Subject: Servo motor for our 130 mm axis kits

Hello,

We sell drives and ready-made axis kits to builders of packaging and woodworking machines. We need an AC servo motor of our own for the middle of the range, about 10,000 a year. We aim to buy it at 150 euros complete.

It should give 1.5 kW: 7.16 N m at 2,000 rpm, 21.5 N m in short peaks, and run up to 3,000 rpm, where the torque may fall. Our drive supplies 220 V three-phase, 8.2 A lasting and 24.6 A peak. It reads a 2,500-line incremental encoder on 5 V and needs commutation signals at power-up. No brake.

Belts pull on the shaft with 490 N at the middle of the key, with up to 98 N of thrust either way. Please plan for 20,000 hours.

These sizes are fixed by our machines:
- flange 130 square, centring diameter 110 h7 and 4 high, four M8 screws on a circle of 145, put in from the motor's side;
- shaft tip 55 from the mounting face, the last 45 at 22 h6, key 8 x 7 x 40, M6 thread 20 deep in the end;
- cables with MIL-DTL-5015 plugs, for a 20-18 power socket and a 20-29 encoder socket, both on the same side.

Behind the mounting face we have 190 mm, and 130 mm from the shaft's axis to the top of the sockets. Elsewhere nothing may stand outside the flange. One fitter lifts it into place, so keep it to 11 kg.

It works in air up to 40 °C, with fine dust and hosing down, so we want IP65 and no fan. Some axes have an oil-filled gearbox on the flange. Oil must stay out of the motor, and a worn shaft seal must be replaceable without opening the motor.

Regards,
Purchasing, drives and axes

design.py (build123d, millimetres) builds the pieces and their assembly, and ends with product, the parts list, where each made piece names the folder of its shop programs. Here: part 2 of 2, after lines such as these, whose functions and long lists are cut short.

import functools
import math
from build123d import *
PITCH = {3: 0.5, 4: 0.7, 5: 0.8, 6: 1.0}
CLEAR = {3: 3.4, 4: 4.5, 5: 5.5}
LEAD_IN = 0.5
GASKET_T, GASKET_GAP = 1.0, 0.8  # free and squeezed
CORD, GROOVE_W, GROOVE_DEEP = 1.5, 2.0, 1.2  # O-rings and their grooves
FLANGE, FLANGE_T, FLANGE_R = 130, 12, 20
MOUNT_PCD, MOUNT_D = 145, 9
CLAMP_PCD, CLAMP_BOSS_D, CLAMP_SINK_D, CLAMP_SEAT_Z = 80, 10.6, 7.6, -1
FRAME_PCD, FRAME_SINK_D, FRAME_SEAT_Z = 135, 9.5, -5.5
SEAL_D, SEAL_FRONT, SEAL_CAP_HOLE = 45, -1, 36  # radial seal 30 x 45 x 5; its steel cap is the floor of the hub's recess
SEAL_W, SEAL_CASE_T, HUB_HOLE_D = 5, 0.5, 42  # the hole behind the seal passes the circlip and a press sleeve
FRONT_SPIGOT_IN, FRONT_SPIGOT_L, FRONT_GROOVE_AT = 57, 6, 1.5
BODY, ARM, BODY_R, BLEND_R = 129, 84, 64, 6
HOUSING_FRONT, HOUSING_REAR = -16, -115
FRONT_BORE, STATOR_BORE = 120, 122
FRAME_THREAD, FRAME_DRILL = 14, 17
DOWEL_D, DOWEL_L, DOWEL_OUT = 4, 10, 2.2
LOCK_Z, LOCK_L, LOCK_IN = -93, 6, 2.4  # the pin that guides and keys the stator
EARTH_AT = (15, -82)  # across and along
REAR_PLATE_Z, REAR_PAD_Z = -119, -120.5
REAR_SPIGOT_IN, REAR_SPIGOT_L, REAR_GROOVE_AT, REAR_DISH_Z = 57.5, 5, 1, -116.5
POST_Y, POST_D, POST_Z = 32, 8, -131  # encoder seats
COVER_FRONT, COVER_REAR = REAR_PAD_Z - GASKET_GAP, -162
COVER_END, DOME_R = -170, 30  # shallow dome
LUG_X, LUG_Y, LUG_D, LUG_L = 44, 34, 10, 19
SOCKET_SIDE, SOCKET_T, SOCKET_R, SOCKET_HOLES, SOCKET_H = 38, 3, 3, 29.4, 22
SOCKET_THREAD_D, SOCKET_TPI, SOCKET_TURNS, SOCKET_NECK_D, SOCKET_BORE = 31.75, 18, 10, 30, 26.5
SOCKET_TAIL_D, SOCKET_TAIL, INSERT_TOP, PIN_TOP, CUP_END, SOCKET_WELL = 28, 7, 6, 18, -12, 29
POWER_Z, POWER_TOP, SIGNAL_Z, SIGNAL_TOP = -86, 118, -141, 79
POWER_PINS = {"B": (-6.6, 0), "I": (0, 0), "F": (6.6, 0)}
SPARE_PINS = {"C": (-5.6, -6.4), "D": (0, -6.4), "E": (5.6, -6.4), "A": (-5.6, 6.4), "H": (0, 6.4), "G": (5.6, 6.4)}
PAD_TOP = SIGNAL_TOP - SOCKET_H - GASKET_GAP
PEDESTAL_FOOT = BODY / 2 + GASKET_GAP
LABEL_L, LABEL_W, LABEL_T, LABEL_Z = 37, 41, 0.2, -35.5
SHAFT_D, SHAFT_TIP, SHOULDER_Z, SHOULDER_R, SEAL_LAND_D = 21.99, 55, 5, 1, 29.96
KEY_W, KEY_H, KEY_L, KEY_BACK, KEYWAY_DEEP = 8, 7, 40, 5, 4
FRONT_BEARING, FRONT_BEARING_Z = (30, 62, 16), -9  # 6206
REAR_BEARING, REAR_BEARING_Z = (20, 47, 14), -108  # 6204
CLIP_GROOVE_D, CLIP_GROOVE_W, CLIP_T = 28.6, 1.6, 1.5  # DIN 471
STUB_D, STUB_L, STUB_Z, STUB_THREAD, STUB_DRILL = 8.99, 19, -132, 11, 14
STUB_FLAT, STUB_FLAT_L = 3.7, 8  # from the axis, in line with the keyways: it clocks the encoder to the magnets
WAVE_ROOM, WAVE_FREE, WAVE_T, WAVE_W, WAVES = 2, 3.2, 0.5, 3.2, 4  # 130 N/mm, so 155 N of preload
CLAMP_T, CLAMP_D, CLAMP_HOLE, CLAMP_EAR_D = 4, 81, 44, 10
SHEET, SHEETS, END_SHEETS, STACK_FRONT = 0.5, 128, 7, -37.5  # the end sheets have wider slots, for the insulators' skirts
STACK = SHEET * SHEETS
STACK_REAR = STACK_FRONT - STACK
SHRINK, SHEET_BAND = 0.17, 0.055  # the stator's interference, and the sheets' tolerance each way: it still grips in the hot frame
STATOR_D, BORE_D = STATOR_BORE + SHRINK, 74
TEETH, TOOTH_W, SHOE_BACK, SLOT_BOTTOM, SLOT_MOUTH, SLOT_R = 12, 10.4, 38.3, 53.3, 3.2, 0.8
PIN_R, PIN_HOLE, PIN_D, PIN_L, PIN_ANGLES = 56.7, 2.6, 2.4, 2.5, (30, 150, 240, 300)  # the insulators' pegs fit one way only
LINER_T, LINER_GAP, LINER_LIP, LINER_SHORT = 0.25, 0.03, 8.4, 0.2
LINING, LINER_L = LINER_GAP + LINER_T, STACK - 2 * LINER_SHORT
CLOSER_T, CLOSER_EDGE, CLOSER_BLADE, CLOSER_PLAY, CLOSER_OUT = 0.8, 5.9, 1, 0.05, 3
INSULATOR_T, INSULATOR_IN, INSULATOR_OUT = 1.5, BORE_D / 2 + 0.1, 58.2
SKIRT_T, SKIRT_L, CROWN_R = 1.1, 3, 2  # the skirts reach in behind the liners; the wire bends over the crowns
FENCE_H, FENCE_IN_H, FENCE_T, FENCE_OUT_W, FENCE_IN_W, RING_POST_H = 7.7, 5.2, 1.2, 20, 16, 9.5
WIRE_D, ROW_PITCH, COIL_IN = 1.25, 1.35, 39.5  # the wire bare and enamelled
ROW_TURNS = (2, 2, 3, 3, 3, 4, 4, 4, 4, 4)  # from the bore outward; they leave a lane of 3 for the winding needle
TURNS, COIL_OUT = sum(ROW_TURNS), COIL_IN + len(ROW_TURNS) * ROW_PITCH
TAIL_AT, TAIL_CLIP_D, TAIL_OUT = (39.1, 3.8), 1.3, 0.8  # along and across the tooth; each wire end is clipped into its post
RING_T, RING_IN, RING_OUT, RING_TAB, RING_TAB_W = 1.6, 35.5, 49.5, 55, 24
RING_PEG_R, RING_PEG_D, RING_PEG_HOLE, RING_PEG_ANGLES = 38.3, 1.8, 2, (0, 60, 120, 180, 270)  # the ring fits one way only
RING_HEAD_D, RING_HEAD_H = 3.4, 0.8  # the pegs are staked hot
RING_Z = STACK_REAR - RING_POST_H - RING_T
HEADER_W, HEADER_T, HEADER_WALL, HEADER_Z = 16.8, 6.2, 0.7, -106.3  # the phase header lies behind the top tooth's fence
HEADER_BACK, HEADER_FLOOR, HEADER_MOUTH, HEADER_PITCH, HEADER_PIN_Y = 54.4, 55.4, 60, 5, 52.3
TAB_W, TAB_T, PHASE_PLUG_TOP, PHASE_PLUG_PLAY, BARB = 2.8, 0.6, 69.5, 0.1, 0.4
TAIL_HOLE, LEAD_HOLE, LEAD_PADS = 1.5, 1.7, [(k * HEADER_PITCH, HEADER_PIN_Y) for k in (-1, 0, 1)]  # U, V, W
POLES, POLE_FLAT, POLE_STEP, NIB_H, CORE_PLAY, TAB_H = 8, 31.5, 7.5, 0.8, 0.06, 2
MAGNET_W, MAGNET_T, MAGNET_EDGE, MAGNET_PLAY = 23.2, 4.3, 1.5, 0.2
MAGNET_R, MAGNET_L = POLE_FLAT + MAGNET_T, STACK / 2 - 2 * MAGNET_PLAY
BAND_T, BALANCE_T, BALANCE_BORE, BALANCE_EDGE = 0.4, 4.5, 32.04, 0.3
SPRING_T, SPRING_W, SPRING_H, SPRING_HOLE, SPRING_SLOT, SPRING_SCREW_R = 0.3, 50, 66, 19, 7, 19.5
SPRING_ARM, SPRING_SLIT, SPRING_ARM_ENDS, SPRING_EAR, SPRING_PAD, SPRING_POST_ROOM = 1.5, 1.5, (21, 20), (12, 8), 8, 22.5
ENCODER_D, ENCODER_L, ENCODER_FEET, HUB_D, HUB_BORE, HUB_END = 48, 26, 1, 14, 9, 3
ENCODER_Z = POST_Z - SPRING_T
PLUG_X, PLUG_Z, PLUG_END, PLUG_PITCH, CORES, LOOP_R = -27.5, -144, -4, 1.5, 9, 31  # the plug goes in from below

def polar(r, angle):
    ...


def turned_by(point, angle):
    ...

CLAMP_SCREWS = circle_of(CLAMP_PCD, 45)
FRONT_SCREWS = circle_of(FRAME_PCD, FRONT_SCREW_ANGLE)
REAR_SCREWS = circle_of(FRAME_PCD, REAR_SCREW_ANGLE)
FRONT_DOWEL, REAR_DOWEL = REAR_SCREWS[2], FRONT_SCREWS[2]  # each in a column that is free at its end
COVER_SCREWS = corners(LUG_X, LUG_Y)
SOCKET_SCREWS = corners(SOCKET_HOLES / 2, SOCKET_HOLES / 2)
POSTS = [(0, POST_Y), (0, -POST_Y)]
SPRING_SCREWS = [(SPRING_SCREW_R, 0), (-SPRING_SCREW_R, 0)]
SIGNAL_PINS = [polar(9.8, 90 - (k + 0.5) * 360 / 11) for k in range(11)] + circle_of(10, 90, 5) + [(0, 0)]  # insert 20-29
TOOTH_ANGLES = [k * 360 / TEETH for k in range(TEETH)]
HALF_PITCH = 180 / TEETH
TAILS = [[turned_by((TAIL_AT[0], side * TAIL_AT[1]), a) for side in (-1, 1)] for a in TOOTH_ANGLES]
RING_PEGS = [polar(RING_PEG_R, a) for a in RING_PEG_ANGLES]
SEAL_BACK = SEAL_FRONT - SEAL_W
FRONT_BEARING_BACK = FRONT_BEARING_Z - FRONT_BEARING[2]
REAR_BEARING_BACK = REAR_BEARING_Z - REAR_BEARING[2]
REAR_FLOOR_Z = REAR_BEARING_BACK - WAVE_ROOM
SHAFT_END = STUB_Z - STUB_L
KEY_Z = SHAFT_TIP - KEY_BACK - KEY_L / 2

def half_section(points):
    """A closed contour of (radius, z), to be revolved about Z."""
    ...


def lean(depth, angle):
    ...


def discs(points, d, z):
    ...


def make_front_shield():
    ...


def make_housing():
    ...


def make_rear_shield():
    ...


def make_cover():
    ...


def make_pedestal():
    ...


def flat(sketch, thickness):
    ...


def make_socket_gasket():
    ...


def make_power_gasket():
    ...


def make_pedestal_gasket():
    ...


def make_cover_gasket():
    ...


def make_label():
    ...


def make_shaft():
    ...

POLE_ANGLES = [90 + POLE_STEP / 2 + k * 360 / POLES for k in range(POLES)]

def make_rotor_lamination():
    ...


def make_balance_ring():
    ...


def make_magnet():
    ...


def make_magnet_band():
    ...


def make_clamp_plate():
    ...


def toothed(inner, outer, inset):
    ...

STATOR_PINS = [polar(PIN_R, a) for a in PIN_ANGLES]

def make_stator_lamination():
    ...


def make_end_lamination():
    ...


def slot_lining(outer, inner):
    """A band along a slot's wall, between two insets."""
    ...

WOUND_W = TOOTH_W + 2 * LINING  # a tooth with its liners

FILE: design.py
def inner_fence(height):
    """On the shoe of a tooth along X; over the tooth itself it reaches out to the coil."""
    with BuildPart() as p:
        with BuildSketch(Plane.XY.offset(INSULATOR_T)):
            for reach, wide in ((SHOE_BACK + LINING - 0.1, FENCE_IN_W), (COIL_IN - 0.05, WOUND_W - 0.2)):
                Rectangle(reach, wide, align=(Align.MIN, Align.CENTER))
            Circle(INSULATOR_IN + 0.05, mode=Mode.SUBTRACT)
        extrude(amount=height - INSULATOR_T, taper=0.6)
    return p.part


def terminal_post():
    """An inner fence that carries the connection ring, with a clip for each end of the coil's wire."""
    fence = inner_fence(RING_POST_H)
    with BuildPart() as p:
        add(fence)
        extrude(discs(TAILS[0], TAIL_CLIP_D, CROWN_R), amount=RING_POST_H, mode=Mode.SUBTRACT)
    return p.part


def crown():
    """The rounded back of a tooth along X, from one fence into the other."""
    start, end = COIL_IN - 0.4, COIL_OUT + FENCE_T / 2
    with BuildPart() as p:
        with BuildSketch(Plane.YZ.offset(start)):
            SlotOverall(WOUND_W, 2 * CROWN_R)
            Rectangle(WOUND_W + 1, CROWN_R + 1, align=(Align.CENTER, Align.MAX), mode=Mode.SUBTRACT)
        extrude(amount=end - start)
    return p.part


def skirt():
    """Between a liner and the end sheets; its rounded edge leads it in."""
    with BuildPart() as p:
        extrude(slot_lining(-SKIRT_T, 0), amount=SKIRT_L, dir=(0, 0, -1))
        fillet([e for e in p.edges().group_by(Axis.Z)[0] if abs(e.length - SKIRT_T) > 0.01], 0.45 * SKIRT_T)
    return p.part


def insulator(fence):
    """The plate on the stack's end: a skirt in each slot, and on each tooth a crown between two fences."""
    outline, lap, back = toothed(INSULATOR_IN, INSULATOR_OUT, LINING), skirt(), crown()
    with BuildPart() as p:
        with BuildSketch():
            add(outline)
            with PolarLocations(COIL_IN - 0.05, TEETH):
                Rectangle(SLOT_BOTTOM - LINING - COIL_IN + 0.05, WOUND_W + 2 * SLOT_R, align=(Align.MIN, Align.CENTER), mode=Mode.SUBTRACT)
        extrude(amount=INSULATOR_T, dir=(0, 0, 1))
        with PolarLocations(0, TEETH):
            add(back)
            add(fence)
        with BuildSketch(Plane.XY.offset(INSULATOR_T)):
            with PolarLocations(COIL_OUT + 0.1 + FENCE_T / 2, TEETH):
                RectangleRounded(FENCE_T, FENCE_OUT_W, 0.4)
        extrude(amount=FENCE_H - INSULATOR_T, taper=0.7)
        with PolarLocations(0, TEETH, start_angle=HALF_PITCH):
            add(lap)
        extrude(discs(STATOR_PINS, PIN_D, 0), amount=-PIN_L, taper=2)
    return p.part


def make_insulator():
    return insulator(inner_fence(FENCE_IN_H))


def terminal_insulator(peg_l):
    """The rear insulator, with the pegs that place the connection ring."""
    plate = insulator(terminal_post())
    with BuildPart() as p:
        add(plate)
        extrude(discs(RING_PEGS, RING_PEG_D, RING_POST_H), amount=peg_l, taper=0.6)
    return p.part


def make_terminal_insulator():
    pegged = terminal_insulator(RING_T)
    with BuildPart() as p:
        add(pegged)
        extrude(discs(RING_PEGS, RING_HEAD_D, RING_POST_H + RING_T), amount=RING_HEAD_H)
    return p.part


def make_liner():
    return flat(slot_lining(LINER_GAP, LINING), LINER_L)


def closer_sketch():
    """Two wings shut the slot's mouth and lap the liner's lips; the blade between them parts the two phases."""
    low, half = SHOE_BACK + LINING + CLOSER_PLAY, CLOSER_BLADE / 2
    slant = math.cos(math.radians(HALF_PITCH))
    wing = [turned_by((x, CLOSER_EDGE), -HALF_PITCH) for x in (low, low + CLOSER_T)]
    side = [*wing, ((low + CLOSER_T) / slant - lean(half, HALF_PITCH), -half), ((SLOT_BOTTOM - LINING) / slant - half, -half)]
    with BuildSketch() as s:
        Polygon((low / slant, 0), *side, *[(x, -y) for x, y in reversed(side)], align=None)
    return s.sketch


CLOSER_L = STACK + 2 * CLOSER_OUT


def make_slot_closer():
    return flat(closer_sketch(), CLOSER_L)


def make_coil():
    """Rows of turns on a tooth along X, about the middle of the stack; both wire ends rise through their clips to the connection ring."""
    # each row is one solid ring, the room that its turns take
    play = 0.05
    wide, long, r = WOUND_W + 2 * play, STACK + 2 * (CROWN_R + play), CROWN_R + play
    with BuildPart() as p:
        for k, turns in enumerate(ROW_TURNS):
            at, build = COIL_IN + k * ROW_PITCH, turns * ROW_PITCH
            with BuildPart(Plane.YZ.offset(at)) as row:
                with BuildSketch(Plane.YZ.offset(at)):
                    RectangleRounded(wide + 2 * build, long + 2 * build, r + build)
                extrude(amount=ROW_PITCH)
                chamfer(row.edges().filter_by(Axis.X, reverse=True), 0.4)
        with BuildSketch(Plane.YZ):
            RectangleRounded(wide, long, r)
        extrude(amount=STATOR_D, mode=Mode.SUBTRACT)
        chamfer(p.faces().sort_by(Axis.X)[-1].inner_wires()[0].edges(), 0.4)
        root = long / 2 + ROW_PITCH / 2
        extrude(discs(TAILS[0], WIRE_D, -root), amount=root - (STACK / 2 + RING_POST_H + RING_T + TAIL_OUT))
    return p.part


def ring_sketch():
    with BuildSketch() as s:
        Circle(RING_OUT)
        Rectangle(RING_TAB_W, RING_TAB, align=(Align.CENTER, Align.MIN))
        fillet(s.vertices(), 1.5)
        Circle(RING_IN, mode=Mode.SUBTRACT)
    return s.sketch


def make_connection_ring():
    with BuildPart() as p:
        extrude(ring_sketch(), amount=RING_T, dir=(0, 0, 1))
        for places, d in (([tail for pair in TAILS for tail in pair], TAIL_HOLE), (LEAD_PADS, LEAD_HOLE), (RING_PEGS, RING_PEG_HOLE)):
            extrude(discs(places, d, 0), amount=RING_T, mode=Mode.SUBTRACT)
    return p.part


# ---------------------------------------------------------------- phase header and plug
def header_level(y):
    return Plane(origin=(0, y, HEADER_Z), x_dir=(1, 0, 0), z_dir=(0, 1, 0))


def phase_plug_sketch(y, play):
    """The plug's outline, seen along the way it goes in. One cut corner is its key."""
    with BuildSketch(header_level(y)) as s:
        Rectangle(HEADER_W - 2 * HEADER_WALL - play, HEADER_T - 2 * HEADER_WALL - play)
        chamfer(s.vertices().sort_by_distance((HEADER_W, HEADER_T, 0))[0], 1.5)
    return s.sketch


def make_header_tab():
    """A tab for the plug, cranked down to its solder tail."""
    foot, leg = RING_Z + RING_T + 0.8, HEADER_BACK + TAB_T
    with BuildPart() as p:
        with BuildSketch(Plane.YZ):
            Polygon((HEADER_PIN_Y - 1, foot - TAB_T / 2), (leg, foot - TAB_T / 2), (leg, HEADER_Z - TAB_T / 2), (HEADER_MOUTH - 0.3, HEADER_Z - TAB_T / 2), (HEADER_MOUTH - 0.3, HEADER_Z + TAB_T / 2),
                    (HEADER_BACK, HEADER_Z + TAB_T / 2), (HEADER_BACK, foot + TAB_T / 2), (HEADER_PIN_Y - 1, foot + TAB_T / 2), align=None)
        extrude(amount=TAB_W / 2, both=True)
        extrude(discs([(0, HEADER_PIN_Y)], LEAD_HOLE - 0.25, foot), amount=RING_Z - TAIL_OUT - foot)
    return p.part


BARB_W, BARB_Y, BARB_L = 4, 57.2, 1.6  # the plug's catch


def make_header():
    board, tab = RING_Z + RING_T, make_header_tab()
    with BuildPart() as p:
        with BuildSketch(header_level(HEADER_BACK)):
            Rectangle(HEADER_W, HEADER_T)
        extrude(amount=HEADER_MOUTH - HEADER_BACK)
        chamfer(p.edges().group_by(Axis.Y)[-1].filter_by(Axis.Z), 0.3)
        with Locations((0, HEADER_PIN_Y + 1, board)):
            Box(HEADER_W, 5.5, HEADER_Z - HEADER_T / 2 - board, align=(Align.CENTER, Align.CENTER, Align.MIN))
        extrude(phase_plug_sketch(HEADER_FLOOR, 0), amount=HEADER_T, mode=Mode.SUBTRACT)
        with Locations((0, BARB_Y, HEADER_Z + HEADER_T / 2)):
            Box(BARB_W + 0.4, BARB_L + 0.2, 2 * HEADER_WALL, mode=Mode.SUBTRACT)
        with Locations(*[(x, 0) for x, _ in LEAD_PADS]):
            add(tab, mode=Mode.SUBTRACT)
    return p.part


def make_phase_plug():
    side = HEADER_Z + (HEADER_T - PHASE_PLUG_PLAY) / 2 - HEADER_WALL
    with BuildPart() as p:
        extrude(phase_plug_sketch(HEADER_FLOOR, PHASE_PLUG_PLAY), amount=PHASE_PLUG_TOP - HEADER_FLOOR)
        with BuildSketch(header_level(HEADER_FLOOR)):
            with GridLocations(HEADER_PITCH, 0, len(LEAD_PADS), 1):
                Rectangle(TAB_W, TAB_T)
        extrude(amount=HEADER_MOUTH - HEADER_FLOOR, mode=Mode.SUBTRACT)
        with BuildSketch(Plane.YZ):
            Polygon((BARB_Y - BARB_L / 2, side), (BARB_Y + BARB_L / 2, side), (BARB_Y + BARB_L / 2 - BARB / 2, side + BARB), align=None)
        extrude(amount=BARB_W / 2, both=True)
    return p.part


# ---------------------------------------------------------------- encoder
def spring_plate_sketch():
    """A flat gimbal: four arms from the posts' ears and four from the encoder's pads carry a stiff middle. It gives sideways and along the shaft, but not in turning."""
    (ear_w, ear_h), (end_x, end_y) = SPRING_EAR, SPRING_ARM_ENDS
    arm_x, arm_y = SPRING_W / 2 - SPRING_ARM, SPRING_H / 2 - SPRING_ARM
    with BuildSketch() as s:
        Rectangle(SPRING_W, SPRING_H)
        fillet(s.vertices(), 3)
        # a window frees each ear and each pad, and runs on as a slit along their arms
        for way in (1, -1):
            with Locations(Rot(0, 0, 90 - 90 * way)):
                with Locations((0, arm_y)):
                    Rectangle(2 * end_x, SPRING_SLIT, align=(Align.CENTER, Align.MAX), mode=Mode.SUBTRACT)
                    Rectangle(ear_w + 2 * SPRING_SLIT, arm_y - SPRING_POST_ROOM, align=(Align.CENTER, Align.MAX), mode=Mode.SUBTRACT)
                with Locations((arm_x, 0)):
                    Rectangle(SPRING_SLIT, 2 * end_y, align=(Align.MAX, Align.CENTER), mode=Mode.SUBTRACT)
                    Rectangle(SPRING_PAD + SPRING_SLIT, SPRING_PAD + 2 * SPRING_SLIT, align=(Align.MAX, Align.CENTER), mode=Mode.SUBTRACT)
        with Locations(*POSTS):
            Rectangle(ear_w, ear_h)
        with Locations(*SPRING_SCREWS):
            Rectangle(SPRING_PAD, SPRING_PAD)
        fillet([v for v in s.vertices() if abs(v.X) < SPRING_W / 2 - 3.1 or abs(v.Y) < SPRING_H / 2 - 3.1], 0.6)
        Circle(SPRING_HOLE / 2, mode=Mode.SUBTRACT)
        # the slots trim the encoder by 3.5 degrees each way
        with Locations(*POSTS):
            SlotOverall(SPRING_SLOT, CLEAR[3], mode=Mode.SUBTRACT)
        with Locations(*SPRING_SCREWS):
            Circle(CLEAR[3] / 2, mode=Mode.SUBTRACT)
    return s.sketch


def make_spring_plate():
    return flat(spring_plate_sketch(), SPRING_T)


PLUG_L = CORES * PLUG_PITCH + 1.5
HUB_BACK = SHAFT_END - LEAD_IN - HUB_END


def plug_sketch(play):
    """The plug's outline with its key, seen along the way it goes in."""
    with BuildSketch(Plane(origin=(PLUG_X, PLUG_END, PLUG_Z), x_dir=(0, 0, 1), z_dir=(0, -1, 0))) as s:
        Rectangle(PLUG_L + play, 3.4 + play)
        with Locations((3, -1.9)):
            Rectangle(2 + play, 1 + play)
    return s.sketch


def make_encoder_body():
    front, back = ENCODER_Z - ENCODER_FEET, ENCODER_Z - ENCODER_FEET - ENCODER_L
    r, hole = ENCODER_D / 2, HUB_D / 2 + 0.1
    with BuildPart() as p:
        revolve(half_section([(hole, front), (r, front), (r, front - 7), (r - 0.5, front - 7), (r - 0.5, back + 1.5), (r - 2, back), (hole, back)]), Axis.Z)
        extrude(discs(SPRING_SCREWS, 7, front), amount=ENCODER_FEET)
        extrude(discs(SPRING_SCREWS, 3, ENCODER_Z), amount=-6.5, mode=Mode.SUBTRACT)
        with Locations((PLUG_X + 1.5, PLUG_END + 6, PLUG_Z)):
            Box(10, 8, PLUG_L + 2.5)
        extrude(plug_sketch(0.1), amount=-8, mode=Mode.SUBTRACT)
    return p.part


def make_encoder_hub():
    with BuildPart() as p:
        revolve(half_section([(HUB_BORE / 2 + 0.3, STUB_Z), (HUB_D / 2, STUB_Z), (HUB_D / 2, HUB_BACK), (CLEAR[4] / 2, HUB_BACK), (CLEAR[4] / 2, HUB_BACK + HUB_END),
                              (HUB_BORE / 2, HUB_BACK + HUB_END), (HUB_BORE / 2, STUB_Z - 0.3)]), Axis.Z)
        # the flat in its bore, to which the encoder's maker sets the index and the U track
        with Locations((0, STUB_FLAT + 0.02, HUB_BACK + HUB_END)):
            Box(HUB_BORE - 2, 1.2, STUB_FLAT_L, align=(Align.CENTER, Align.MIN, Align.MIN))
    return p.part


def make_plug():
    with BuildPart() as p:
        extrude(plug_sketch(0), amount=-8)
    return p.part


# ---------------------------------------------------------------- bought parts
def make_socket_shell():
    pitch, r = 25.4 / SOCKET_TPI, SOCKET_THREAD_D / 2
    first = SOCKET_H - 1.5 - SOCKET_TURNS * pitch
    thread = [point for k in range(SOCKET_TURNS) for point in ((r - 0.7, first + k * pitch), (r, first + (k + 0.4) * pitch), (r, first + (k + 0.6) * pitch))]
    with BuildPart() as p:
        with BuildSketch():
            RectangleRounded(SOCKET_SIDE, SOCKET_SIDE, SOCKET_R)
            with Locations(*SOCKET_SCREWS):
                Circle(3.2 / 2, mode=Mode.SUBTRACT)
        extrude(amount=SOCKET_T)
        revolve(half_section([(0, -SOCKET_TAIL), (SOCKET_TAIL_D / 2, -SOCKET_TAIL), (SOCKET_TAIL_D / 2, 0), (SOCKET_NECK_D / 2, 0), (SOCKET_NECK_D / 2, first), *thread,
                              (r - 0.4, SOCKET_H - 1.3), (r - 1.2, SOCKET_H), (0, SOCKET_H)]), Axis.Z)
        extrude(discs([(0, 0)], SOCKET_BORE, INSERT_TOP), amount=SOCKET_H, mode=Mode.SUBTRACT)
        extrude(discs([(0, 0)], SOCKET_BORE - 1, INSERT_TOP), amount=-SOCKET_H, mode=Mode.SUBTRACT)
        with Locations((0, SOCKET_BORE / 2 - 0.2, INSERT_TOP)):
            Box(2.4, 2, SOCKET_H - INSERT_TOP - 1, align=(Align.CENTER, Align.CENTER, Align.MIN))
    return p.part


BIG_PIN, SMALL_PIN, CUP_WALL = 2.4, 1.6, 0.6  # contact sizes 12 and 16


def socket_insert(big, small):
    with BuildPart() as p:
        extrude(discs([(0, 0)], SOCKET_BORE - 1, -SOCKET_TAIL), amount=SOCKET_TAIL + INSERT_TOP)
        for pins, d in ((big, BIG_PIN), (small, SMALL_PIN)):
            if pins:
                extrude(discs(pins, d, -SOCKET_TAIL), amount=SOCKET_TAIL + INSERT_TOP, mode=Mode.SUBTRACT)
    return p.part


def make_power_insert():
    return socket_insert(list(POWER_PINS.values()), list(SPARE_PINS.values()))


def make_signal_insert():
    return socket_insert([], SIGNAL_PINS)


def make_contact(d):
    r, cup = d / 2, d / 2 + CUP_WALL
    with BuildPart() as p:
        revolve(half_section([(0, CUP_END), (cup, CUP_END), (cup, -SOCKET_TAIL), (r, -SOCKET_TAIL), (r, PIN_TOP - r), (r / 2, PIN_TOP), (0, PIN_TOP)]), Axis.Z)
    return p.part


def make_earth_strap():
    """Bonds contact D to the power socket's shell, behind the insert."""
    with BuildPart() as p:
        with BuildSketch(Plane.XY.offset(-SOCKET_TAIL)):
            with Locations(SPARE_PINS["D"]):
                Circle(SMALL_PIN / 2 + 2 * CUP_WALL)
                Rectangle(3, SOCKET_TAIL_D / 2 + SPARE_PINS["D"][1] - 0.2, align=(Align.CENTER, Align.MAX))
                Circle(SMALL_PIN / 2 + CUP_WALL, mode=Mode.SUBTRACT)
        extrude(amount=-0.6)
    return p.part


def ball_track(sizes, play):
    """Where the balls run: a ring about the bearing's pitch circle."""
    bore, outside, wide = sizes
    with BuildSketch(Plane.XZ) as s:
        with Locations(((bore + outside) / 4, wide / 2)):
            Circle(0.15 * (outside - bore) + play)
    return s.sketch


def make_inner_ring(sizes, shoulder):
    bore, _, wide = sizes
    with BuildPart() as p:
        revolve(half_section([(bore / 2 + 0.6, 0), (shoulder / 2, 0), (shoulder / 2, wide), (bore / 2 + 0.6, wide), (bore / 2, wide - 0.6), (bore / 2, 0.6)]), Axis.Z)
        revolve(ball_track(sizes, 0.03), Axis.Z, mode=Mode.SUBTRACT)
    return p.part


def make_outer_ring(sizes, shoulder):
    """With its row of balls and both seals, which lie below the ring's faces."""
    _, outside, wide = sizes
    lip, land, r = shoulder / 2 + 0.1, outside / 2 - 4, outside / 2
    with BuildPart() as p:
        revolve(half_section([(lip, 0.5), (land, 0.5), (land, 0), (r - 0.6, 0), (r, 0.6), (r, wide - 0.6), (r - 0.6, wide), (land, wide), (land, wide - 0.5), (lip, wide - 0.5),
                              (lip, wide - 1.7), (land, wide - 1.7), (land, 1.7), (lip, 1.7)]), Axis.Z)
        revolve(ball_track(sizes, 0), Axis.Z)
    return p.part


def make_oil_seal():
    """Its lip and garter spring face the machine's oil."""
    land, heel = SEAL_LAND_D / 2, SEAL_CAP_HOLE / 2 - 0.3
    with BuildPart() as p:
        revolve(half_section([(land + 0.6, 0), (heel, 0), (heel, SEAL_CASE_T), (heel + 2, SEAL_CASE_T), (heel + 2, 1.2), (land + 2, 1.4), (land + 2, 2.2), (heel, 2.6),
                              (heel, SEAL_W - 0.7), (land + 0.8, SEAL_W - 0.7), (land - 0.2, SEAL_W - 1.7), (land + 0.6, 1.8)]), Axis.Z)
    return p.part


def make_seal_case():
    r, heel, cap, t = SEAL_D / 2, SEAL_CAP_HOLE / 2 - 0.3, SEAL_CAP_HOLE / 2, SEAL_CASE_T
    with BuildPart() as p:
        revolve(half_section([(heel, 0), (r - 0.4, 0), (r, 0.6), (r, SEAL_W), (cap, SEAL_W), (cap, SEAL_W - t), (r - 2 * t, SEAL_W - t), (r - 2 * t, t), (heel, t)]), Axis.Z)
    return p.part


def make_circlip():
    r = CLIP_GROOVE_D / 2
    with BuildPart() as p:
        with BuildSketch():
            with Locations((0, -0.7)):
                Circle(r + 2.8)
            with Locations((3, r + 2.2), (-3, r + 2.2)):
                Circle(2.4)
                Circle(1, mode=Mode.SUBTRACT)
            Circle(r, mode=Mode.SUBTRACT)
            Rectangle(1.6, 2 * r, align=(Align.CENTER, Align.MIN), mode=Mode.SUBTRACT)
        extrude(amount=CLIP_T)
    return p.part


def make_wave_washer():
    """Drawn 0.1 into the bearing and the shield, on which it presses."""
    steps, height = 12 * WAVES, WAVE_ROOM + 0.2 - WAVE_T
    rims = [Edge.make_spline([Vector(*polar(r, k * 360 / steps), height * (1 - math.cos(2 * math.pi * WAVES * k / steps)) / 2 - 0.1) for k in range(steps)], periodic=True)
            for r in (REAR_BEARING[1] / 2 - 0.6 - WAVE_W, REAR_BEARING[1] / 2 - 0.6)]
    with BuildPart() as p:
        add(Solid.extrude(Face.make_surface_from_curves(*rims), (0, 0, WAVE_T)))
    return p.part


def make_o_ring(bore):
    with BuildPart() as p:
        Torus((bore + CORD) / 2, CORD / 2)
    return p.part


def make_key():
    with BuildPart() as p:
        with BuildSketch():
            SlotOverall(KEY_L, KEY_W)
        extrude(amount=KEY_H)
        chamfer(p.edges().filter_by(Plane.XY), 0.3)
    return p.part


def make_dowel(length):
    with BuildPart() as p:
        Cylinder(DOWEL_D / 2, length, align=(Align.CENTER, Align.CENTER, Align.MIN))
        chamfer(p.edges().filter_by(GeomType.CIRCLE), DOWEL_D / 10)
    return p.part


LUG_T, LUG_REACH, LUG_BARREL = 0.8, 11, 3.6  # ring terminal M4
# Captive washers by kind and thread, each across and thick. The bonded seals shut the screw holes that lead inside.
WASHERS = {("bonded seal", 3): [(6.35, 1.22)], ("bonded seal", 4): [(7, 1)], ("flat and spring washer", 3): [(6.5, 0.5), (5.8, 0.8)], ("toothed washer", 4): [(8.5, 0.8)]}
CAP_HEAD = {3: (5.5, 2.5), 4: (7, 3), 5: (8.5, 4)}  # ISO 4762: head and key


def make_earth_lug():
    with BuildPart() as p:
        with BuildSketch():
            Circle(4)
            Rectangle(LUG_REACH, LUG_BARREL, align=(Align.MIN, Align.CENTER))
            Circle(4.3 / 2, mode=Mode.SUBTRACT)
        extrude(amount=LUG_T)
        with BuildSketch(Plane.YZ.offset(LUG_REACH)):
            with Locations((0, LUG_BARREL / 2 + 0.1)):
                Circle(LUG_BARREL / 2 - 0.1)
        extrude(amount=-5)
    return p.part


def make_screw(d, length, washer=None):
    """ISO 4762; captive washers take their thickness from the length."""
    head, key = CAP_HEAD[d]
    seat, under = 0, []
    for across, thick in WASHERS.get((washer, d), []):
        under += [(across / 2, seat), (across / 2, seat + thick)]
        seat += thick
    tip, edge = seat - length, 0.12 * d
    contour = [(0, tip), (d / 2 - edge, tip), (d / 2, tip + edge), (d / 2, 0), *under, (head / 2, seat), (head / 2, seat + 0.9 * d), (head / 2 - 0.08 * d, seat + d), (0, seat + d)]
    with BuildPart() as p:
        revolve(half_section(dict.fromkeys(contour)), Axis.Z)
        with BuildSketch(Plane.XY.offset(seat + d)):
            RegularPolygon(key / 2, 6, major_radius=False)
        extrude(amount=-0.55 * d, mode=Mode.SUBTRACT)
    return p.part


# ---------------------------------------------------------------- places
AXIS_HEIGHT = FLANGE / 2
MOTOR = Plane(origin=(0, 0, AXIS_HEIGHT), x_dir=(1, 0, 0), z_dir=(0, -1, 0)).location
FRONT, REAR, UP, DOWN = [0, -1, 0], [0, 1, 0], [0, 0, 1], [0, 0, -1]
FRONT_RING, REAR_RING = FRONT_BORE - 2 * CORD, STATOR_BORE - 2 * CORD
FRONT_SHOULDER, REAR_SHOULDER = 40, 28.6  # over the bearings' inner rings


def along(z, point=(0, 0), turn=0):
    return MOTOR * Pos(*point, z) * Rot(0, 0, turn)


def backward(z, point=(0, 0)):
    return MOTOR * Pos(*point, z) * Rot(0, 180, 0)


def on_top(z, height, point=(0, 0), turn=0):
    return Pos(0, -z, AXIS_HEIGHT + height) * Rot(0, 0, turn - 90) * Pos(*point)


def spot(x, y, z):
    """A point about the shaft, in the product's frame."""
    return [x, -z, AXIS_HEIGHT + y]


def way(x, y, z):
    return [x, -z, y]


if __name__ == "__main__":
    power, signal = POWER_TOP - SOCKET_H, SIGNAL_TOP - SOCKET_H
    sink = (GASKET_T - GASKET_GAP) / 2
    stator_sheet, end_sheet, rotor_sheet, liner, coil = make_stator_lamination(), make_end_lamination(), make_rotor_lamination(), make_liner(), make_coil()
    magnet, balance_ring, dowel, shell, tab = make_magnet(), make_balance_ring(), make_dowel(DOWEL_L), make_socket_shell(), make_header_tab()
    big_pin, small_pin = make_contact(BIG_PIN), make_contact(SMALL_PIN)
    front_screw, rear_screw, clamp_screw, cover_screw = make_screw(5, 20), make_screw(5, 16), make_screw(4, 30, "bonded seal"), make_screw(4, 25)
    long_screw, socket_screw = make_screw(3, 40, "bonded seal"), make_screw(3, 10, "bonded seal")
    post_screw, spring_screw, closer = make_screw(3, 6, "flat and spring washer"), make_screw(3, 5), make_slot_closer()
    half, middle = SHEETS // 2, range(END_SHEETS, SHEETS - END_SHEETS)

    assembly = Compound(children=[
        MOTOR * make_housing(),  # Housing-1
        MOTOR * make_front_shield(),  # Front shield-1
        MOTOR * make_rear_shield(),  # Rear shield-1
        MOTOR * make_cover(),  # Encoder cover-1
        on_top(POWER_Z, PEDESTAL_FOOT) * make_pedestal(),  # Pedestal-1
        on_top(LABEL_Z, BODY / 2) * make_label(),  # Rating label-1
        MOTOR * make_shaft(),  # Shaft-1
        on_top(KEY_Z, SHAFT_D / 2 - KEYWAY_DEEP) * make_key(),  # Key-1
        *[along(STACK_FRONT - (k + 1) * SHEET) * stator_sheet for k in middle],  # Stator lamination
        *[along(STACK_FRONT - (k + 1) * SHEET) * end_sheet for k in range(SHEETS) if k not in middle],  # End lamination
        on_top(LOCK_Z, STATOR_BORE / 2 - LOCK_IN) * make_dowel(LOCK_L),  # Stator lock pin-1
        along(STACK_FRONT) * make_insulator(),  # End insulator-1
        backward(STACK_REAR) * make_terminal_insulator(),  # Terminal insulator-1
        *[along(STACK_REAR + LINER_SHORT, turn=a + HALF_PITCH) * liner for a in TOOTH_ANGLES],  # Slot liner
        *[along(STACK_FRONT - STACK / 2, turn=a) * coil for a in TOOTH_ANGLES],  # Coil
        *[along(STACK_REAR - CLOSER_OUT, turn=a + HALF_PITCH) * closer for a in TOOTH_ANGLES],  # Slot closer
        along(RING_Z) * make_connection_ring(),  # Connection ring-1
        MOTOR * make_header(),  # Phase header-1
        *[along(0, (x, 0)) * tab for x, _ in LEAD_PADS],  # Phase header tab
        MOTOR * make_phase_plug(),  # Phase plug-1
        *[along(STACK_FRONT - (k + 1) * SHEET) * rotor_sheet for k in range(half)],  # Rotor lamination
        *[backward(STACK_FRONT - k * SHEET) * rotor_sheet for k in range(half, SHEETS)],  # Rotor lamination
        along(STACK_FRONT) * balance_ring,  # Balance ring-1
        along(STACK_REAR - BALANCE_T) * balance_ring,  # Balance ring-2
        *[along(STACK_FRONT - STACK / 2 + MAGNET_PLAY, turn=a) * magnet for a in POLE_ANGLES],  # Magnet
        *[along(STACK_REAR + MAGNET_PLAY, turn=a - POLE_STEP) * magnet for a in POLE_ANGLES],  # Magnet
        along(STACK_REAR) * make_magnet_band(),  # Magnet band-1
        along(FRONT_BEARING_BACK) * make_inner_ring(FRONT_BEARING, FRONT_SHOULDER),  # Front bearing inner ring-1
        along(FRONT_BEARING_BACK) * make_outer_ring(FRONT_BEARING, FRONT_SHOULDER),  # Front bearing outer ring-1
        along(REAR_BEARING_BACK) * make_inner_ring(REAR_BEARING, REAR_SHOULDER),  # Rear bearing inner ring-1
        along(REAR_BEARING_BACK) * make_outer_ring(REAR_BEARING, REAR_SHOULDER),  # Rear bearing outer ring-1
        along(FRONT_BEARING_BACK - CLAMP_T) * make_clamp_plate(),  # Clamp plate-1
        along(FRONT_BEARING_Z) * make_circlip(),  # Circlip-1
        along(REAR_FLOOR_Z) * make_wave_washer(),  # Wave washer-1
        along(SEAL_BACK) * make_oil_seal(),  # Oil seal-1
        along(SEAL_BACK) * make_seal_case(),  # Oil seal case-1

        along(HOUSING_FRONT - FRONT_GROOVE_AT - GROOVE_W / 2) * make_o_ring(FRONT_RING),  # Front O-ring-1
        along(HOUSING_REAR + REAR_GROOVE_AT + GROOVE_W / 2) * make_o_ring(REAR_RING),  # Rear O-ring-1
        along(HOUSING_FRONT + DOWEL_OUT - DOWEL_L, FRONT_DOWEL) * dowel,  # Dowel-1
        along(HOUSING_REAR - DOWEL_OUT, REAR_DOWEL) * dowel,  # Dowel-2
        *[along(FRAME_SEAT_Z, at) * front_screw for at in FRONT_SCREWS],  # Front frame screw
        *[backward(REAR_PLATE_Z, at) * rear_screw for at in REAR_SCREWS],  # Rear frame screw
        *[along(CLAMP_SEAT_Z, at) * clamp_screw for at in CLAMP_SCREWS],  # Clamp screw
        along(ENCODER_Z) * make_spring_plate(),  # Encoder spring plate-1
        MOTOR * make_encoder_body(),  # Encoder body-1
        MOTOR * make_encoder_hub(),  # Encoder hub-1
        MOTOR * make_plug(),  # Encoder plug-1
        backward(HUB_BACK) * make_screw(4, 12),  # Encoder centre screw-1
        *[along(POST_Z, at) * spring_screw for at in SPRING_SCREWS],  # Spring plate screw
        *[backward(ENCODER_Z, at) * post_screw for at in POSTS],  # Encoder post screw
        along(COVER_FRONT - sink) * make_cover_gasket(),  # Cover gasket-1
        *[backward(COVER_FRONT - LUG_L, at) * cover_screw for at in COVER_SCREWS],  # Cover screw
        on_top(POWER_Z, PEDESTAL_FOOT - GASKET_T) * make_pedestal_gasket(),  # Pedestal gasket-1
        on_top(POWER_Z, power - GASKET_GAP - sink) * make_power_gasket(),  # Power socket gasket-1
        on_top(SIGNAL_Z, PAD_TOP - sink) * make_socket_gasket(),  # Socket gasket-1
        on_top(POWER_Z, power, turn=90) * shell,  # Power socket shell-1
        on_top(POWER_Z, power, turn=90) * make_power_insert(),  # Power socket insert-1
        *[on_top(POWER_Z, power, at, 90) * big_pin for at in POWER_PINS.values()],  # Phase contact
        *[on_top(POWER_Z, power, at, 90) * small_pin for at in SPARE_PINS.values()],  # Earth and spare contact
        on_top(POWER_Z, power, turn=90) * make_earth_strap(),  # Shell earth strap-1
        on_top(SIGNAL_Z, signal, turn=90) * shell,  # Encoder socket shell-1
        on_top(SIGNAL_Z, signal, turn=90) * make_signal_insert(),  # Encoder socket insert-1
        *[on_top(SIGNAL_Z, signal, at, 90) * small_pin for at in SIGNAL_PINS],  # Signal contact
        *[on_top(POWER_Z, power + SOCKET_T, at) * long_screw for at in SOCKET_SCREWS],  # Pedestal screw
        *[on_top(SIGNAL_Z, signal + SOCKET_T, at) * socket_screw for at in SOCKET_SCREWS],  # Socket screw
        on_top(EARTH_AT[1], BODY / 2, (-EARTH_AT[0], 0), -90) * make_earth_lug(),  # Earth lug-1
        on_top(EARTH_AT[1], BODY / 2 + LUG_T, (0, EARTH_AT[0])) * make_screw(4, 6, "toothed washer"),  # Earth screw-1
    ])

    def copies(name, count, first=1):
        return [f"{name}-{k}" for k in range(first, first + count)]

    def thread(d, start, end, male=False):
        return {"male": male, "d": d, "pitch": PITCH[d], "from": list(start), "to": list(end)}

    def sems(d, length, washer):
        seat = sum(thick for _, thick in WASHERS[washer, d])
        return {"bought": f"socket cap screw M{d}x{length} with captive {washer}", "material": "steel", "finish": "blackened steel",
                "threads": [thread(d, (0, 0, 0), (0, 0, seat - length), True)]}

    def cap(d, length):
        return {"bought": f"ISO4762 M{d}x{length}", "finish": "blackened steel"}

    def put(names, side, travel):
        return {"put": [names] if isinstance(names, str) else names, "from": side, "travel": travel}

    end_sheets, rotor_sheets = copies("End lamination", 2 * END_SHEETS), copies("Rotor lamination", SHEETS)
    stator_sheets = [*end_sheets[:END_SHEETS], *copies("Stator lamination", len(middle)), *end_sheets[END_SHEETS:]]
    tabs = copies("Phase header tab", len(LEAD_PADS))
    coils, liners, closers, magnets = copies("Coil", TEETH), copies("Slot liner", TEETH), copies("Slot closer", TEETH), copies("Magnet", 2 * POLES)
    power_socket = ["Power socket shell-1", "Power socket insert-1", *copies("Phase contact", len(POWER_PINS)), *copies("Earth and spare contact", len(SPARE_PINS))]
    signal_socket = ["Encoder socket shell-1", "Encoder socket insert-1", *copies("Signal contact", len(SIGNAL_PINS))]
    POWER_SOCKET = "panel socket MS3102A20-18P, 9 contacts, 500 V 23 A, with contact D bonded to its shell"
    SIGNAL_SOCKET = "panel socket MS3102A20-29P, 17 contacts"
    ENCODER = "wire-saving incremental encoder 48 mm, 2500 lines and 8-pole U V W commutation tracks, line driver, 5 V 0.2 A, hollow shaft 9 with a flat"
    HEADER = "keyed right-angle board header, 3 tabs 2.8 at 5 mm pitch, 400 V, 15 A lasting and 30 A peak, 150 C"
    OIL_SEAL = "radial shaft seal DIN 3760 C 30 x 45 x 5, NBR in a capped steel case"
    BEARING_6206 = "deep-groove ball bearing 6206-2RS C3, 30 x 62 x 16"
    BEARING_6204 = "deep-groove ball bearing 6204-2RS C3, 20 x 47 x 14"
    BLACK, OLIVE = "#2b2b2d paint", "#333b31 paint"

    def lead(d, finish, *through):
        return {"d": d, "finish": finish, "through": [["frame", spot(*at), way(*heading)] for at, heading in through]}

    def cup(pin, z, base):
        return pin[0], base + CUP_END, z - pin[1]

    LEAD_D, CORE_WIRE_D = 2.2, 0.9
    # The power socket's leads are soldered and crimped on the bench. They are 40 longer than drawn, so that plug and lug
    # can be fitted under the raised pedestal, and the slack lies in its nose
    level = (PHASE_PLUG_TOP + power + CUP_END) / 2
    phase_leads = [lead(LEAD_D, colour, ((x, PHASE_PLUG_TOP, HEADER_Z), (0, 1, 0)), (((x + pin[0]) / 2, level, (HEADER_Z + POWER_Z) / 2), (0, 0, 1)),
                        (cup(pin, POWER_Z, power), (0, 1, 0)))
                   for (x, _), pin, colour in zip(LEAD_PADS, POWER_PINS.values(), ("red plastic", "white plastic", "blue plastic"))]
    earth_leads = [lead(LEAD_D, "green plastic", ((EARTH_AT[0] - LUG_REACH, BODY / 2 + LUG_BARREL / 2, EARTH_AT[1]), (-1, 0, 0)), (cup(SPARE_PINS["C"], POWER_Z, power), (0, 1, 0))),
                   lead(1.4, "copper", *[((x, y + 1, z), (1, 0, 0)) for x, y, z in (cup(SPARE_PINS[name], POWER_Z, power) for name in "CD")])]
    colours = ("blue", "#103070", "#7a3fa0", "#3f2060", "yellow", "orange", "black", "red", "grey")
    used = sorted(SIGNAL_PINS[:CORES], key=lambda pin: -pin[1])
    # The harness goes the long way round the encoder: that slack lets the cover come off before the plug is pulled.
    harness = [lead(CORE_WIRE_D, f"{colour} plastic", ((PLUG_X, PLUG_END, z), (0, -1, 0)), *[((*polar(LOOP_R, a), z), (*polar(1, a + 90), 0)) for a in (-90, 0, 50)],
                    (cup(pin, SIGNAL_Z, signal), (0, 1, 0)))
               for pin, colour, z in zip(used, colours, (PLUG_Z + (k - CORES // 2) * PLUG_PITCH for k in range(CORES)))]

    product = {
        "name": "AC servo motor EMG-15, 1.5 kW, 130 mm frame",
        "yearly": 10000,
        "pieces": {
            "Housing": {"folder": "housing", "material": "aluminium 6063-T6", "finish": BLACK, "threads": [
                *[thread(5, (*at, HOUSING_FRONT), (*at, HOUSING_FRONT - FRAME_THREAD)) for at in FRONT_SCREWS],
                *[thread(5, (*at, HOUSING_REAR), (*at, HOUSING_REAR + FRAME_THREAD)) for at in REAR_SCREWS]]},
            # painted black all over; only its turned faces are bright
            "Front shield": {"folder": "front_shield", "material": "aluminium A380", "finish": "aluminium", "inside": BLACK},
            "Rear shield": {"folder": "rear_shield", "material": "aluminium A380", "finish": BLACK},
            "Encoder cover": {"folder": "cover", "material": "aluminium A380", "finish": BLACK},
            "Pedestal": {"folder": "pedestal", "material": "aluminium A380", "finish": BLACK},
            "Rating label": {"folder": "label", "material": "PET", "finish": "#e6e6e8 plastic"},
            "Shaft": {"folder": "shaft", "material": "steel C45", "finish": "steel"},
            "Stator lamination": {"folder": "stator_lamination", "material": "electrical steel M400-50A", "finish": "steel"},
            "End lamination": {"folder": "end_lamination", "material": "electrical steel M400-50A", "finish": "steel"},
            "Rotor lamination": {"folder": "rotor_lamination", "material": "electrical steel M400-50A", "finish": "steel"},
            "End insulator": {"folder": "insulator", "material": "PPS-GF40", "finish": "#8a7350 plastic"},
            "Terminal insulator": {"folder": "terminal_insulator", "material": "PPS-GF40", "finish": "#8a7350 plastic", "set": True},
            "Slot liner": {"folder": "liner", "material": "PET", "finish": "white plastic"},
            "Slot closer": {"folder": "slot_closer", "material": "PPS-GF40", "finish": "#8a7350 plastic"},
            "Connection ring": {"folder": "connection_ring", "material": "FR4", "finish": "green plastic"},
            "Balance ring": {"folder": "balance_ring", "material": "brass C360", "finish": "brass"},
            "Clamp plate": {"folder": "clamp_plate", "material": "structural steel S355", "finish": "zinc steel"},
            "Encoder spring plate": {"folder": "spring_plate", "material": "stainless spring steel 301", "finish": "stainless steel"},
            "Cover gasket": {"folder": "cover_gasket", "material": "rubber NBR", "finish": "black rubber"},
            "Pedestal gasket": {"folder": "pedestal_gasket", "material": "rubber NBR", "finish": "black rubber"},
            "Socket gasket": {"folder": "socket_gasket", "material": "rubber NBR", "finish": "black rubber"},
            "Power socket gasket": {"folder": "power_gasket", "material": "rubber NBR", "finish": "black rubber"},
            "Coil": {"bought": f"enamelled copper wire {WIRE_D} mm, class F, {TURNS} turns", "material": "copper", "finish": "copper", "grams": 64},
            "Magnet": {"bought": f"sintered NdFeB magnet N38SH, loaf {MAGNET_W} x {MAGNET_L:g} x {MAGNET_T}, nickel-plated", "material": "NdFeB", "finish": "nickel", "grams": 18.6},
            "Magnet band": {"bought": "glass-fibre banding tape with epoxy, class F", "material": "glass fibre", "finish": "#b9a05a plastic", "grams": 11},
            "Key": {"bought": "parallel key DIN 6885 A 8 x 7 x 40", "material": "steel", "finish": "steel", "grams": 17},
            "Front bearing inner ring": {"bought": BEARING_6206, "material": "steel", "finish": "steel", "grams": 60},
            "Front bearing outer ring": {"bought": BEARING_6206, "material": "steel", "finish": "steel", "grams": 140},
            "Rear bearing inner ring": {"bought": BEARING_6204, "material": "steel", "finish": "steel", "grams": 32},
            "Rear bearing outer ring": {"bought": BEARING_6204, "material": "steel", "finish": "steel", "grams": 74},
            "Circlip": {"bought": "circlip DIN 471 30 x 1.5", "material": "spring steel", "finish": "blackened steel", "grams": 3, "flexible": True},
            "Wave washer": {"bought": f"wave spring washer for a 47 mm bearing, {WAVES} waves, {WAVE_T} thick, free height {WAVE_FREE}, 155 N at {WAVE_ROOM}", "material": "spring steel", "finish": "blackened steel", "grams": 1.7, "flexible": True},
            "Oil seal": {"bought": OIL_SEAL, "material": "rubber NBR", "finish": "black rubber", "grams": 2},
            "Oil seal case": {"bought": OIL_SEAL, "material": "steel", "finish": "steel", "grams": 9},
            "Front O-ring": {"bought": f"ORING {FRONT_RING:g}x{CORD}", "finish": "black rubber"},
            "Rear O-ring": {"bought": f"ORING {REAR_RING:g}x{CORD}", "finish": "black rubber"},
            "Dowel": {"bought": f"ISO2338 {DOWEL_D}x{DOWEL_L}"},
            "Stator lock pin": {"bought": f"ISO2338 {DOWEL_D}x{LOCK_L}"},
            "Phase header": {"bought": HEADER, "material": "PPS-GF40", "finish": "black plastic", "grams": 0.7},
            "Phase header tab": {"bought": HEADER, "material": "brass", "finish": "tin", "grams": 0.2},
            "Phase plug": {"bought": "keyed crimp plug with a catch, 3 receptacles 2.8 at 5 mm pitch, 1.5 mm2, 400 V, 15 A lasting and 30 A peak, 130 C", "material": "PA6-GF30 V0", "finish": "white plastic", "grams": 2},
            "Encoder body": {"bought": ENCODER, "material": "aluminium", "finish": "black plastic", "grams": 85,
                             "threads": [thread(3, (*at, ENCODER_Z), (*at, ENCODER_Z - 6.5)) for at in SPRING_SCREWS]},
            "Encoder hub": {"bought": ENCODER, "material": "steel", "finish": "steel", "grams": 20},
            "Encoder plug": {"bought": "keyed crimp plug, 9 ways, 1.5 mm pitch", "material": "PA6", "finish": "white plastic", "grams": 1},
            # both shells have a conductive olive-drab plating
            "Power socket shell": {"bought": POWER_SOCKET, "material": "aluminium", "finish": OLIVE, "grams": 24},
            "Power socket insert": {"bought": POWER_SOCKET, "material": "PA6-GF30", "finish": "black plastic", "grams": 10},
            "Phase contact": {"bought": POWER_SOCKET, "material": "brass", "finish": "silver", "grams": 1.4},
            "Earth and spare contact": {"bought": POWER_SOCKET, "material": "brass", "finish": "silver", "grams": 0.7},
            "Shell earth strap": {"bought": POWER_SOCKET, "material": "brass", "finish": "silver", "grams": 0.1},
            "Encoder socket shell": {"bought": SIGNAL_SOCKET, "material": "aluminium", "finish": OLIVE, "grams": 24},
            "Encoder socket insert": {"bought": SIGNAL_SOCKET, "material": "PA6-GF30", "finish": "black plastic", "grams": 10},
            "Signal contact": {"bought": SIGNAL_SOCKET, "material": "brass", "finish": "silver", "grams": 0.7},
            "Earth lug": {"bought": "crimp ring terminal M4, 1.5 mm2", "material": "copper", "finish": "tin", "grams": 0.8},
            # Frame screws 4 N m, cover 2.5, earth and encoder centre 1.5, clamp plate and all M3 0.8.
            # All but the earth and pedestal screws are set with medium threadlocker, for which no joins are listed
            "Front frame screw": cap(5, 20), "Rear frame screw": cap(5, 16), "Cover screw": cap(4, 25), "Encoder centre screw": cap(4, 12), "Spring plate screw": cap(3, 5),
            "Clamp screw": sems(4, 30, "bonded seal"), "Pedestal screw": sems(3, 40, "bonded seal"), "Socket screw": sems(3, 10, "bonded seal"),
            "Encoder post screw": sems(3, 6, "flat and spring washer"), "Earth screw": sems(4, 6, "toothed washer"),
        },
        # the stator's shrink fit
        "tolerances": {
            "Housing": {"features": [{"at": [STATOR_BORE / 2, 0, STACK_FRONT - STACK / 2], "size": "H6"}]},
            **{name: {"features": [{"at": [STATOR_D / 2, 0, SHEET / 2], "size": [-SHEET_BAND, SHEET_BAND]}]} for name in ("Stator lamination", "End lamination")},
        },
        "bodies": {
            "frame": ["Housing-1"],
            "rotor": ["Shaft-1", "Key-1", *rotor_sheets, *copies("Balance ring", 2), *magnets, "Magnet band-1", "Front bearing inner ring-1",
                      "Rear bearing inner ring-1", "Circlip-1", "Encoder hub-1", "Encoder centre screw-1"],
        },
        "joins": [
            # both stacks are bonded by their backlack
            *[[a, b, "glue"] for sheets in (stator_sheets, rotor_sheets) for a, b in zip(sheets, sheets[1:])],
            # every sheet is shrunk in
            *[[sheet, "Housing-1", "press"] for sheet in stator_sheets],
            ["Stator lock pin-1", "Housing-1", "press"],
            # the impregnating resin bonds all parts of the wound stator; one neighbour of each is named
            ["End insulator-1", stator_sheets[0], "glue"], ["Terminal insulator-1", stator_sheets[-1], "glue"],
            *[[name, "End insulator-1", "glue"] for name in liners],
            *[[name, on, "glue"] for name, on in zip(closers, liners)],
            *[[name, "Terminal insulator-1", "linked"] for name in coils],
            ["Terminal insulator-1", "Connection ring-1", "stake"],
            *[[name, "Connection ring-1", "solder"] for name in (*coils, *tabs)],
            ["Phase plug-1", "Phase header-1", "snap"],
            # core and rings are bonded to the shaft, and each magnet to all sheets under it; a few sheets are named
            *[[name, "Shaft-1", "glue"] for name in ("Balance ring-1", "Balance ring-2", *rotor_sheets[::32])],
            [rotor_sheets[0], "Balance ring-1", "glue"], [rotor_sheets[-1], "Balance ring-2", "glue"],
            *[[name, rotor_sheets[half // 2 + half * (k // POLES)], "glue"] for k, name in enumerate(magnets)],
            ["Magnet band-1", "Balance ring-1", "glue"], ["Magnet band-1", "Balance ring-2", "glue"],
            ["Front bearing inner ring-1", "Shaft-1", "press"], ["Rear bearing inner ring-1", "Shaft-1", "press"], ["Key-1", "Shaft-1", "press"],
            # the seal's case is 0.15 over its bore as sold, and drawn at the bore's size
            ["Oil seal case-1", "Front shield-1", "press"], ["Dowel-1", "Housing-1", "press"], ["Dowel-2", "Housing-1", "press"],
            # the sockets come whole, held together by retaining rings, and the encoder's plug has a latch
            *[[name, socket[1], "press"] for socket in (power_socket, signal_socket) for name in (socket[0], *socket[2:])],
            ["Shell earth strap-1", f"Earth and spare contact-{list(SPARE_PINS).index('D') + 1}", "press"], ["Encoder plug-1", "Encoder body-1", "press"],
            # self-adhesive
            ["Rating label-1", "Housing-1", "glue"], ["Pedestal gasket-1", "Pedestal-1", "glue"],
        ],
        "joints": [{"name": "shaft", "type": "hinge", "on": "frame", "moves": "rotor", "at": spot(0, 0, FRONT_BEARING_Z), "axis": FRONT}],
        # 64 V per 1000 rpm and 0.63 ohm between two lines; hot, 8.2 A give 8.0 N m and 24.6 A give 23; 3000 rpm at most
        "drives": [{"joint": "shaft", "by": ["Coil-1", "Magnet-1"], "rated": 7.16, "peak": 21.5, "speed": 18000, "brake": False}],
        # Power: 220 V three-phase from the drive in the machine's cabinet, 8.2 A rated and 24.6 A peak, on contacts B (U), I (V) and F (W).
        #   Three PTFE leads of 1.5 mm2 end in a keyed plug. It goes down through the housing's window into the header on the connection ring,
        #   which joins four coils in series for each phase, and the phases in star.
        # Earth: contacts C and D, bridged, to a ring lug with its own screw on a bare spot of the housing. A strap bonds the power socket's shell
        #   to D. The shields are earthed by their bare joint faces, and the pedestal by its bare feet and seats, with no rubber in the screws' grip.
        # Encoder: 5 V 0.2 A from the same drive. Nine cores (A, B and Z in pairs, 0 V, 5 V, screen) join its keyed plug to the encoder socket.
        #   At power-up the three pairs carry the U, V and W tracks, which give the drive the poles' place; then they change to A, B and Z.
        # There is no brake, fan, fuse or stop button: the cabinet's breaker guards the drive, and its contactor cuts it.
        "cables": [*phase_leads, *earth_leads, *harness],
        "order": [
            {"group": "stator", "steps": [
                {"put": [stator_sheets[0]]},
                *[put(name, REAR, 3) for name in stator_sheets[1:]],
                put("End insulator-1", FRONT, 10), put(liners, REAR, 80), put("Terminal insulator-1", REAR, 10),
                *[{"put": [name], "in_place": "wound"} for name in coils],
                put(closers, REAR, 85),
                {"group": "ring", "steps": [{"put": ["Connection ring-1"]}, put(["Phase header-1", *tabs], FRONT, 6)]},
                put("@ring", REAR, 14)]},  # then it is staked, soldered, flash-tested and dipped in resin
            {"group": "core", "steps": [{"put": [rotor_sheets[0]]}, *[put(name, REAR, 3) for name in rotor_sheets[1:]]]},
            {"group": "rotor", "steps": [
                {"put": ["Shaft-1"]}, put("Balance ring-1", REAR, 120), put("@core", REAR, 115), put("Balance ring-2", REAR, 55),
                *[put(name, way(*polar(1, POLE_ANGLES[k % POLES] - POLE_STEP * (k // POLES)), 0), 10) for k, name in enumerate(magnets)],
                {"put": ["Magnet band-1"], "in_place": "wound"},
                put(["Rear bearing inner ring-1", "Rear bearing outer ring-1"], REAR, 50),
                {"group": "front", "steps": [
                    {"put": ["Front shield-1"]}, put(["Front bearing inner ring-1", "Front bearing outer ring-1"], REAR, 20),
                    put("Clamp plate-1", REAR, 6), put(copies("Clamp screw", 4), FRONT, 40), put("Front O-ring-1", REAR, 16)]},
                # a sleeve through the seal's seat presses on the bearing's inner ring
                put("@front", FRONT, 90), put("Circlip-1", FRONT, 70)]},
            {"group": "rear", "steps": [{"put": ["Rear shield-1"]}, put("Rear O-ring-1", FRONT, 12), put("Wave washer-1", FRONT, 22)]},
            {"group": "encoder", "steps": [{"put": ["Encoder body-1", "Encoder hub-1"]}, put("Encoder spring plate-1", FRONT, 5), put(copies("Spring plate screw", 2), FRONT, 10)]},
            {"group": "cover", "steps": [{"put": ["Encoder cover-1"]}, put("Socket gasket-1", UP, 5), put(signal_socket, UP, 20), put(copies("Socket screw", 4), UP, 15)]},
            {"group": "pedestal", "steps": [{"put": ["Pedestal-1"]}, put("Pedestal gasket-1", DOWN, 6)]},
            {"put": ["Housing-1"]}, put("Dowel-1", FRONT, 12), put("Dowel-2", REAR, 12),
            # the lock pin guides the stator's groove as it drops into the housing, which is at 220 C
            put("Stator lock pin-1", UP, 10), put("@stator", REAR, 95), put("@rotor", FRONT, 140), put(copies("Front frame screw", 4), FRONT, 30),
            put("@rear", REAR, 50), put(copies("Rear frame screw", 4), REAR, 20),
            put("Phase plug-1", UP, 12), put("Earth lug-1", UP, 5), put("Earth screw-1", UP, 10),
            put("@pedestal", UP, 12), put("Power socket gasket-1", UP, 5), put([*power_socket, "Shell earth strap-1"], UP, 20), put(copies("Pedestal screw", 4), UP, 45),
            put("@encoder", REAR, 26), put("Encoder centre screw-1", REAR, 18), put(copies("Encoder post screw", 2), REAR, 30), put("Encoder plug-1", DOWN, 10),
            put("Cover gasket-1", REAR, 42), put("@cover", REAR, 45), put(copies("Cover screw", 4), REAR, 50),
            put(["Oil seal-1", "Oil seal case-1"], FRONT, 65), put("Key-1", UP, 8), put("Rating label-1", UP, 5),
        ],
        "show": [{"move": {"shaft": 90}, "seconds": 0.7}, {"move": {"shaft": 180}, "seconds": 0.7}, {"move": {"shaft": -180}, "seconds": 1.4},
                 {"move": {"shaft": 1080}, "seconds": 3.2, "steady": True}],
        "stands": False,
        "mounted": ["Front shield-1"],
        "part_of": "machine axis with its servo drive",
        "spec": {
            "size": [FLANGE, SHAFT_TIP - COVER_END, AXIS_HEIGHT + POWER_TOP], "grams": 9800, "volts": 220, "watts": 1500, "ip": 65,
            "mates": [["Front shield-1", f"PCD {MOUNT_PCD}"], ["Shaft-1", "M6"]],
            "loads": [{"joint": "shaft", "newton_metres": 21.5}, {"on": "Shaft-1", "newtons": 490, "way": [0, 0, -1], "at": spot(0, 0, KEY_Z)},
                      {"on": "Shaft-1", "newtons": 98, "way": REAR, "at": spot(0, 0, SHAFT_TIP)}],
        },
    }
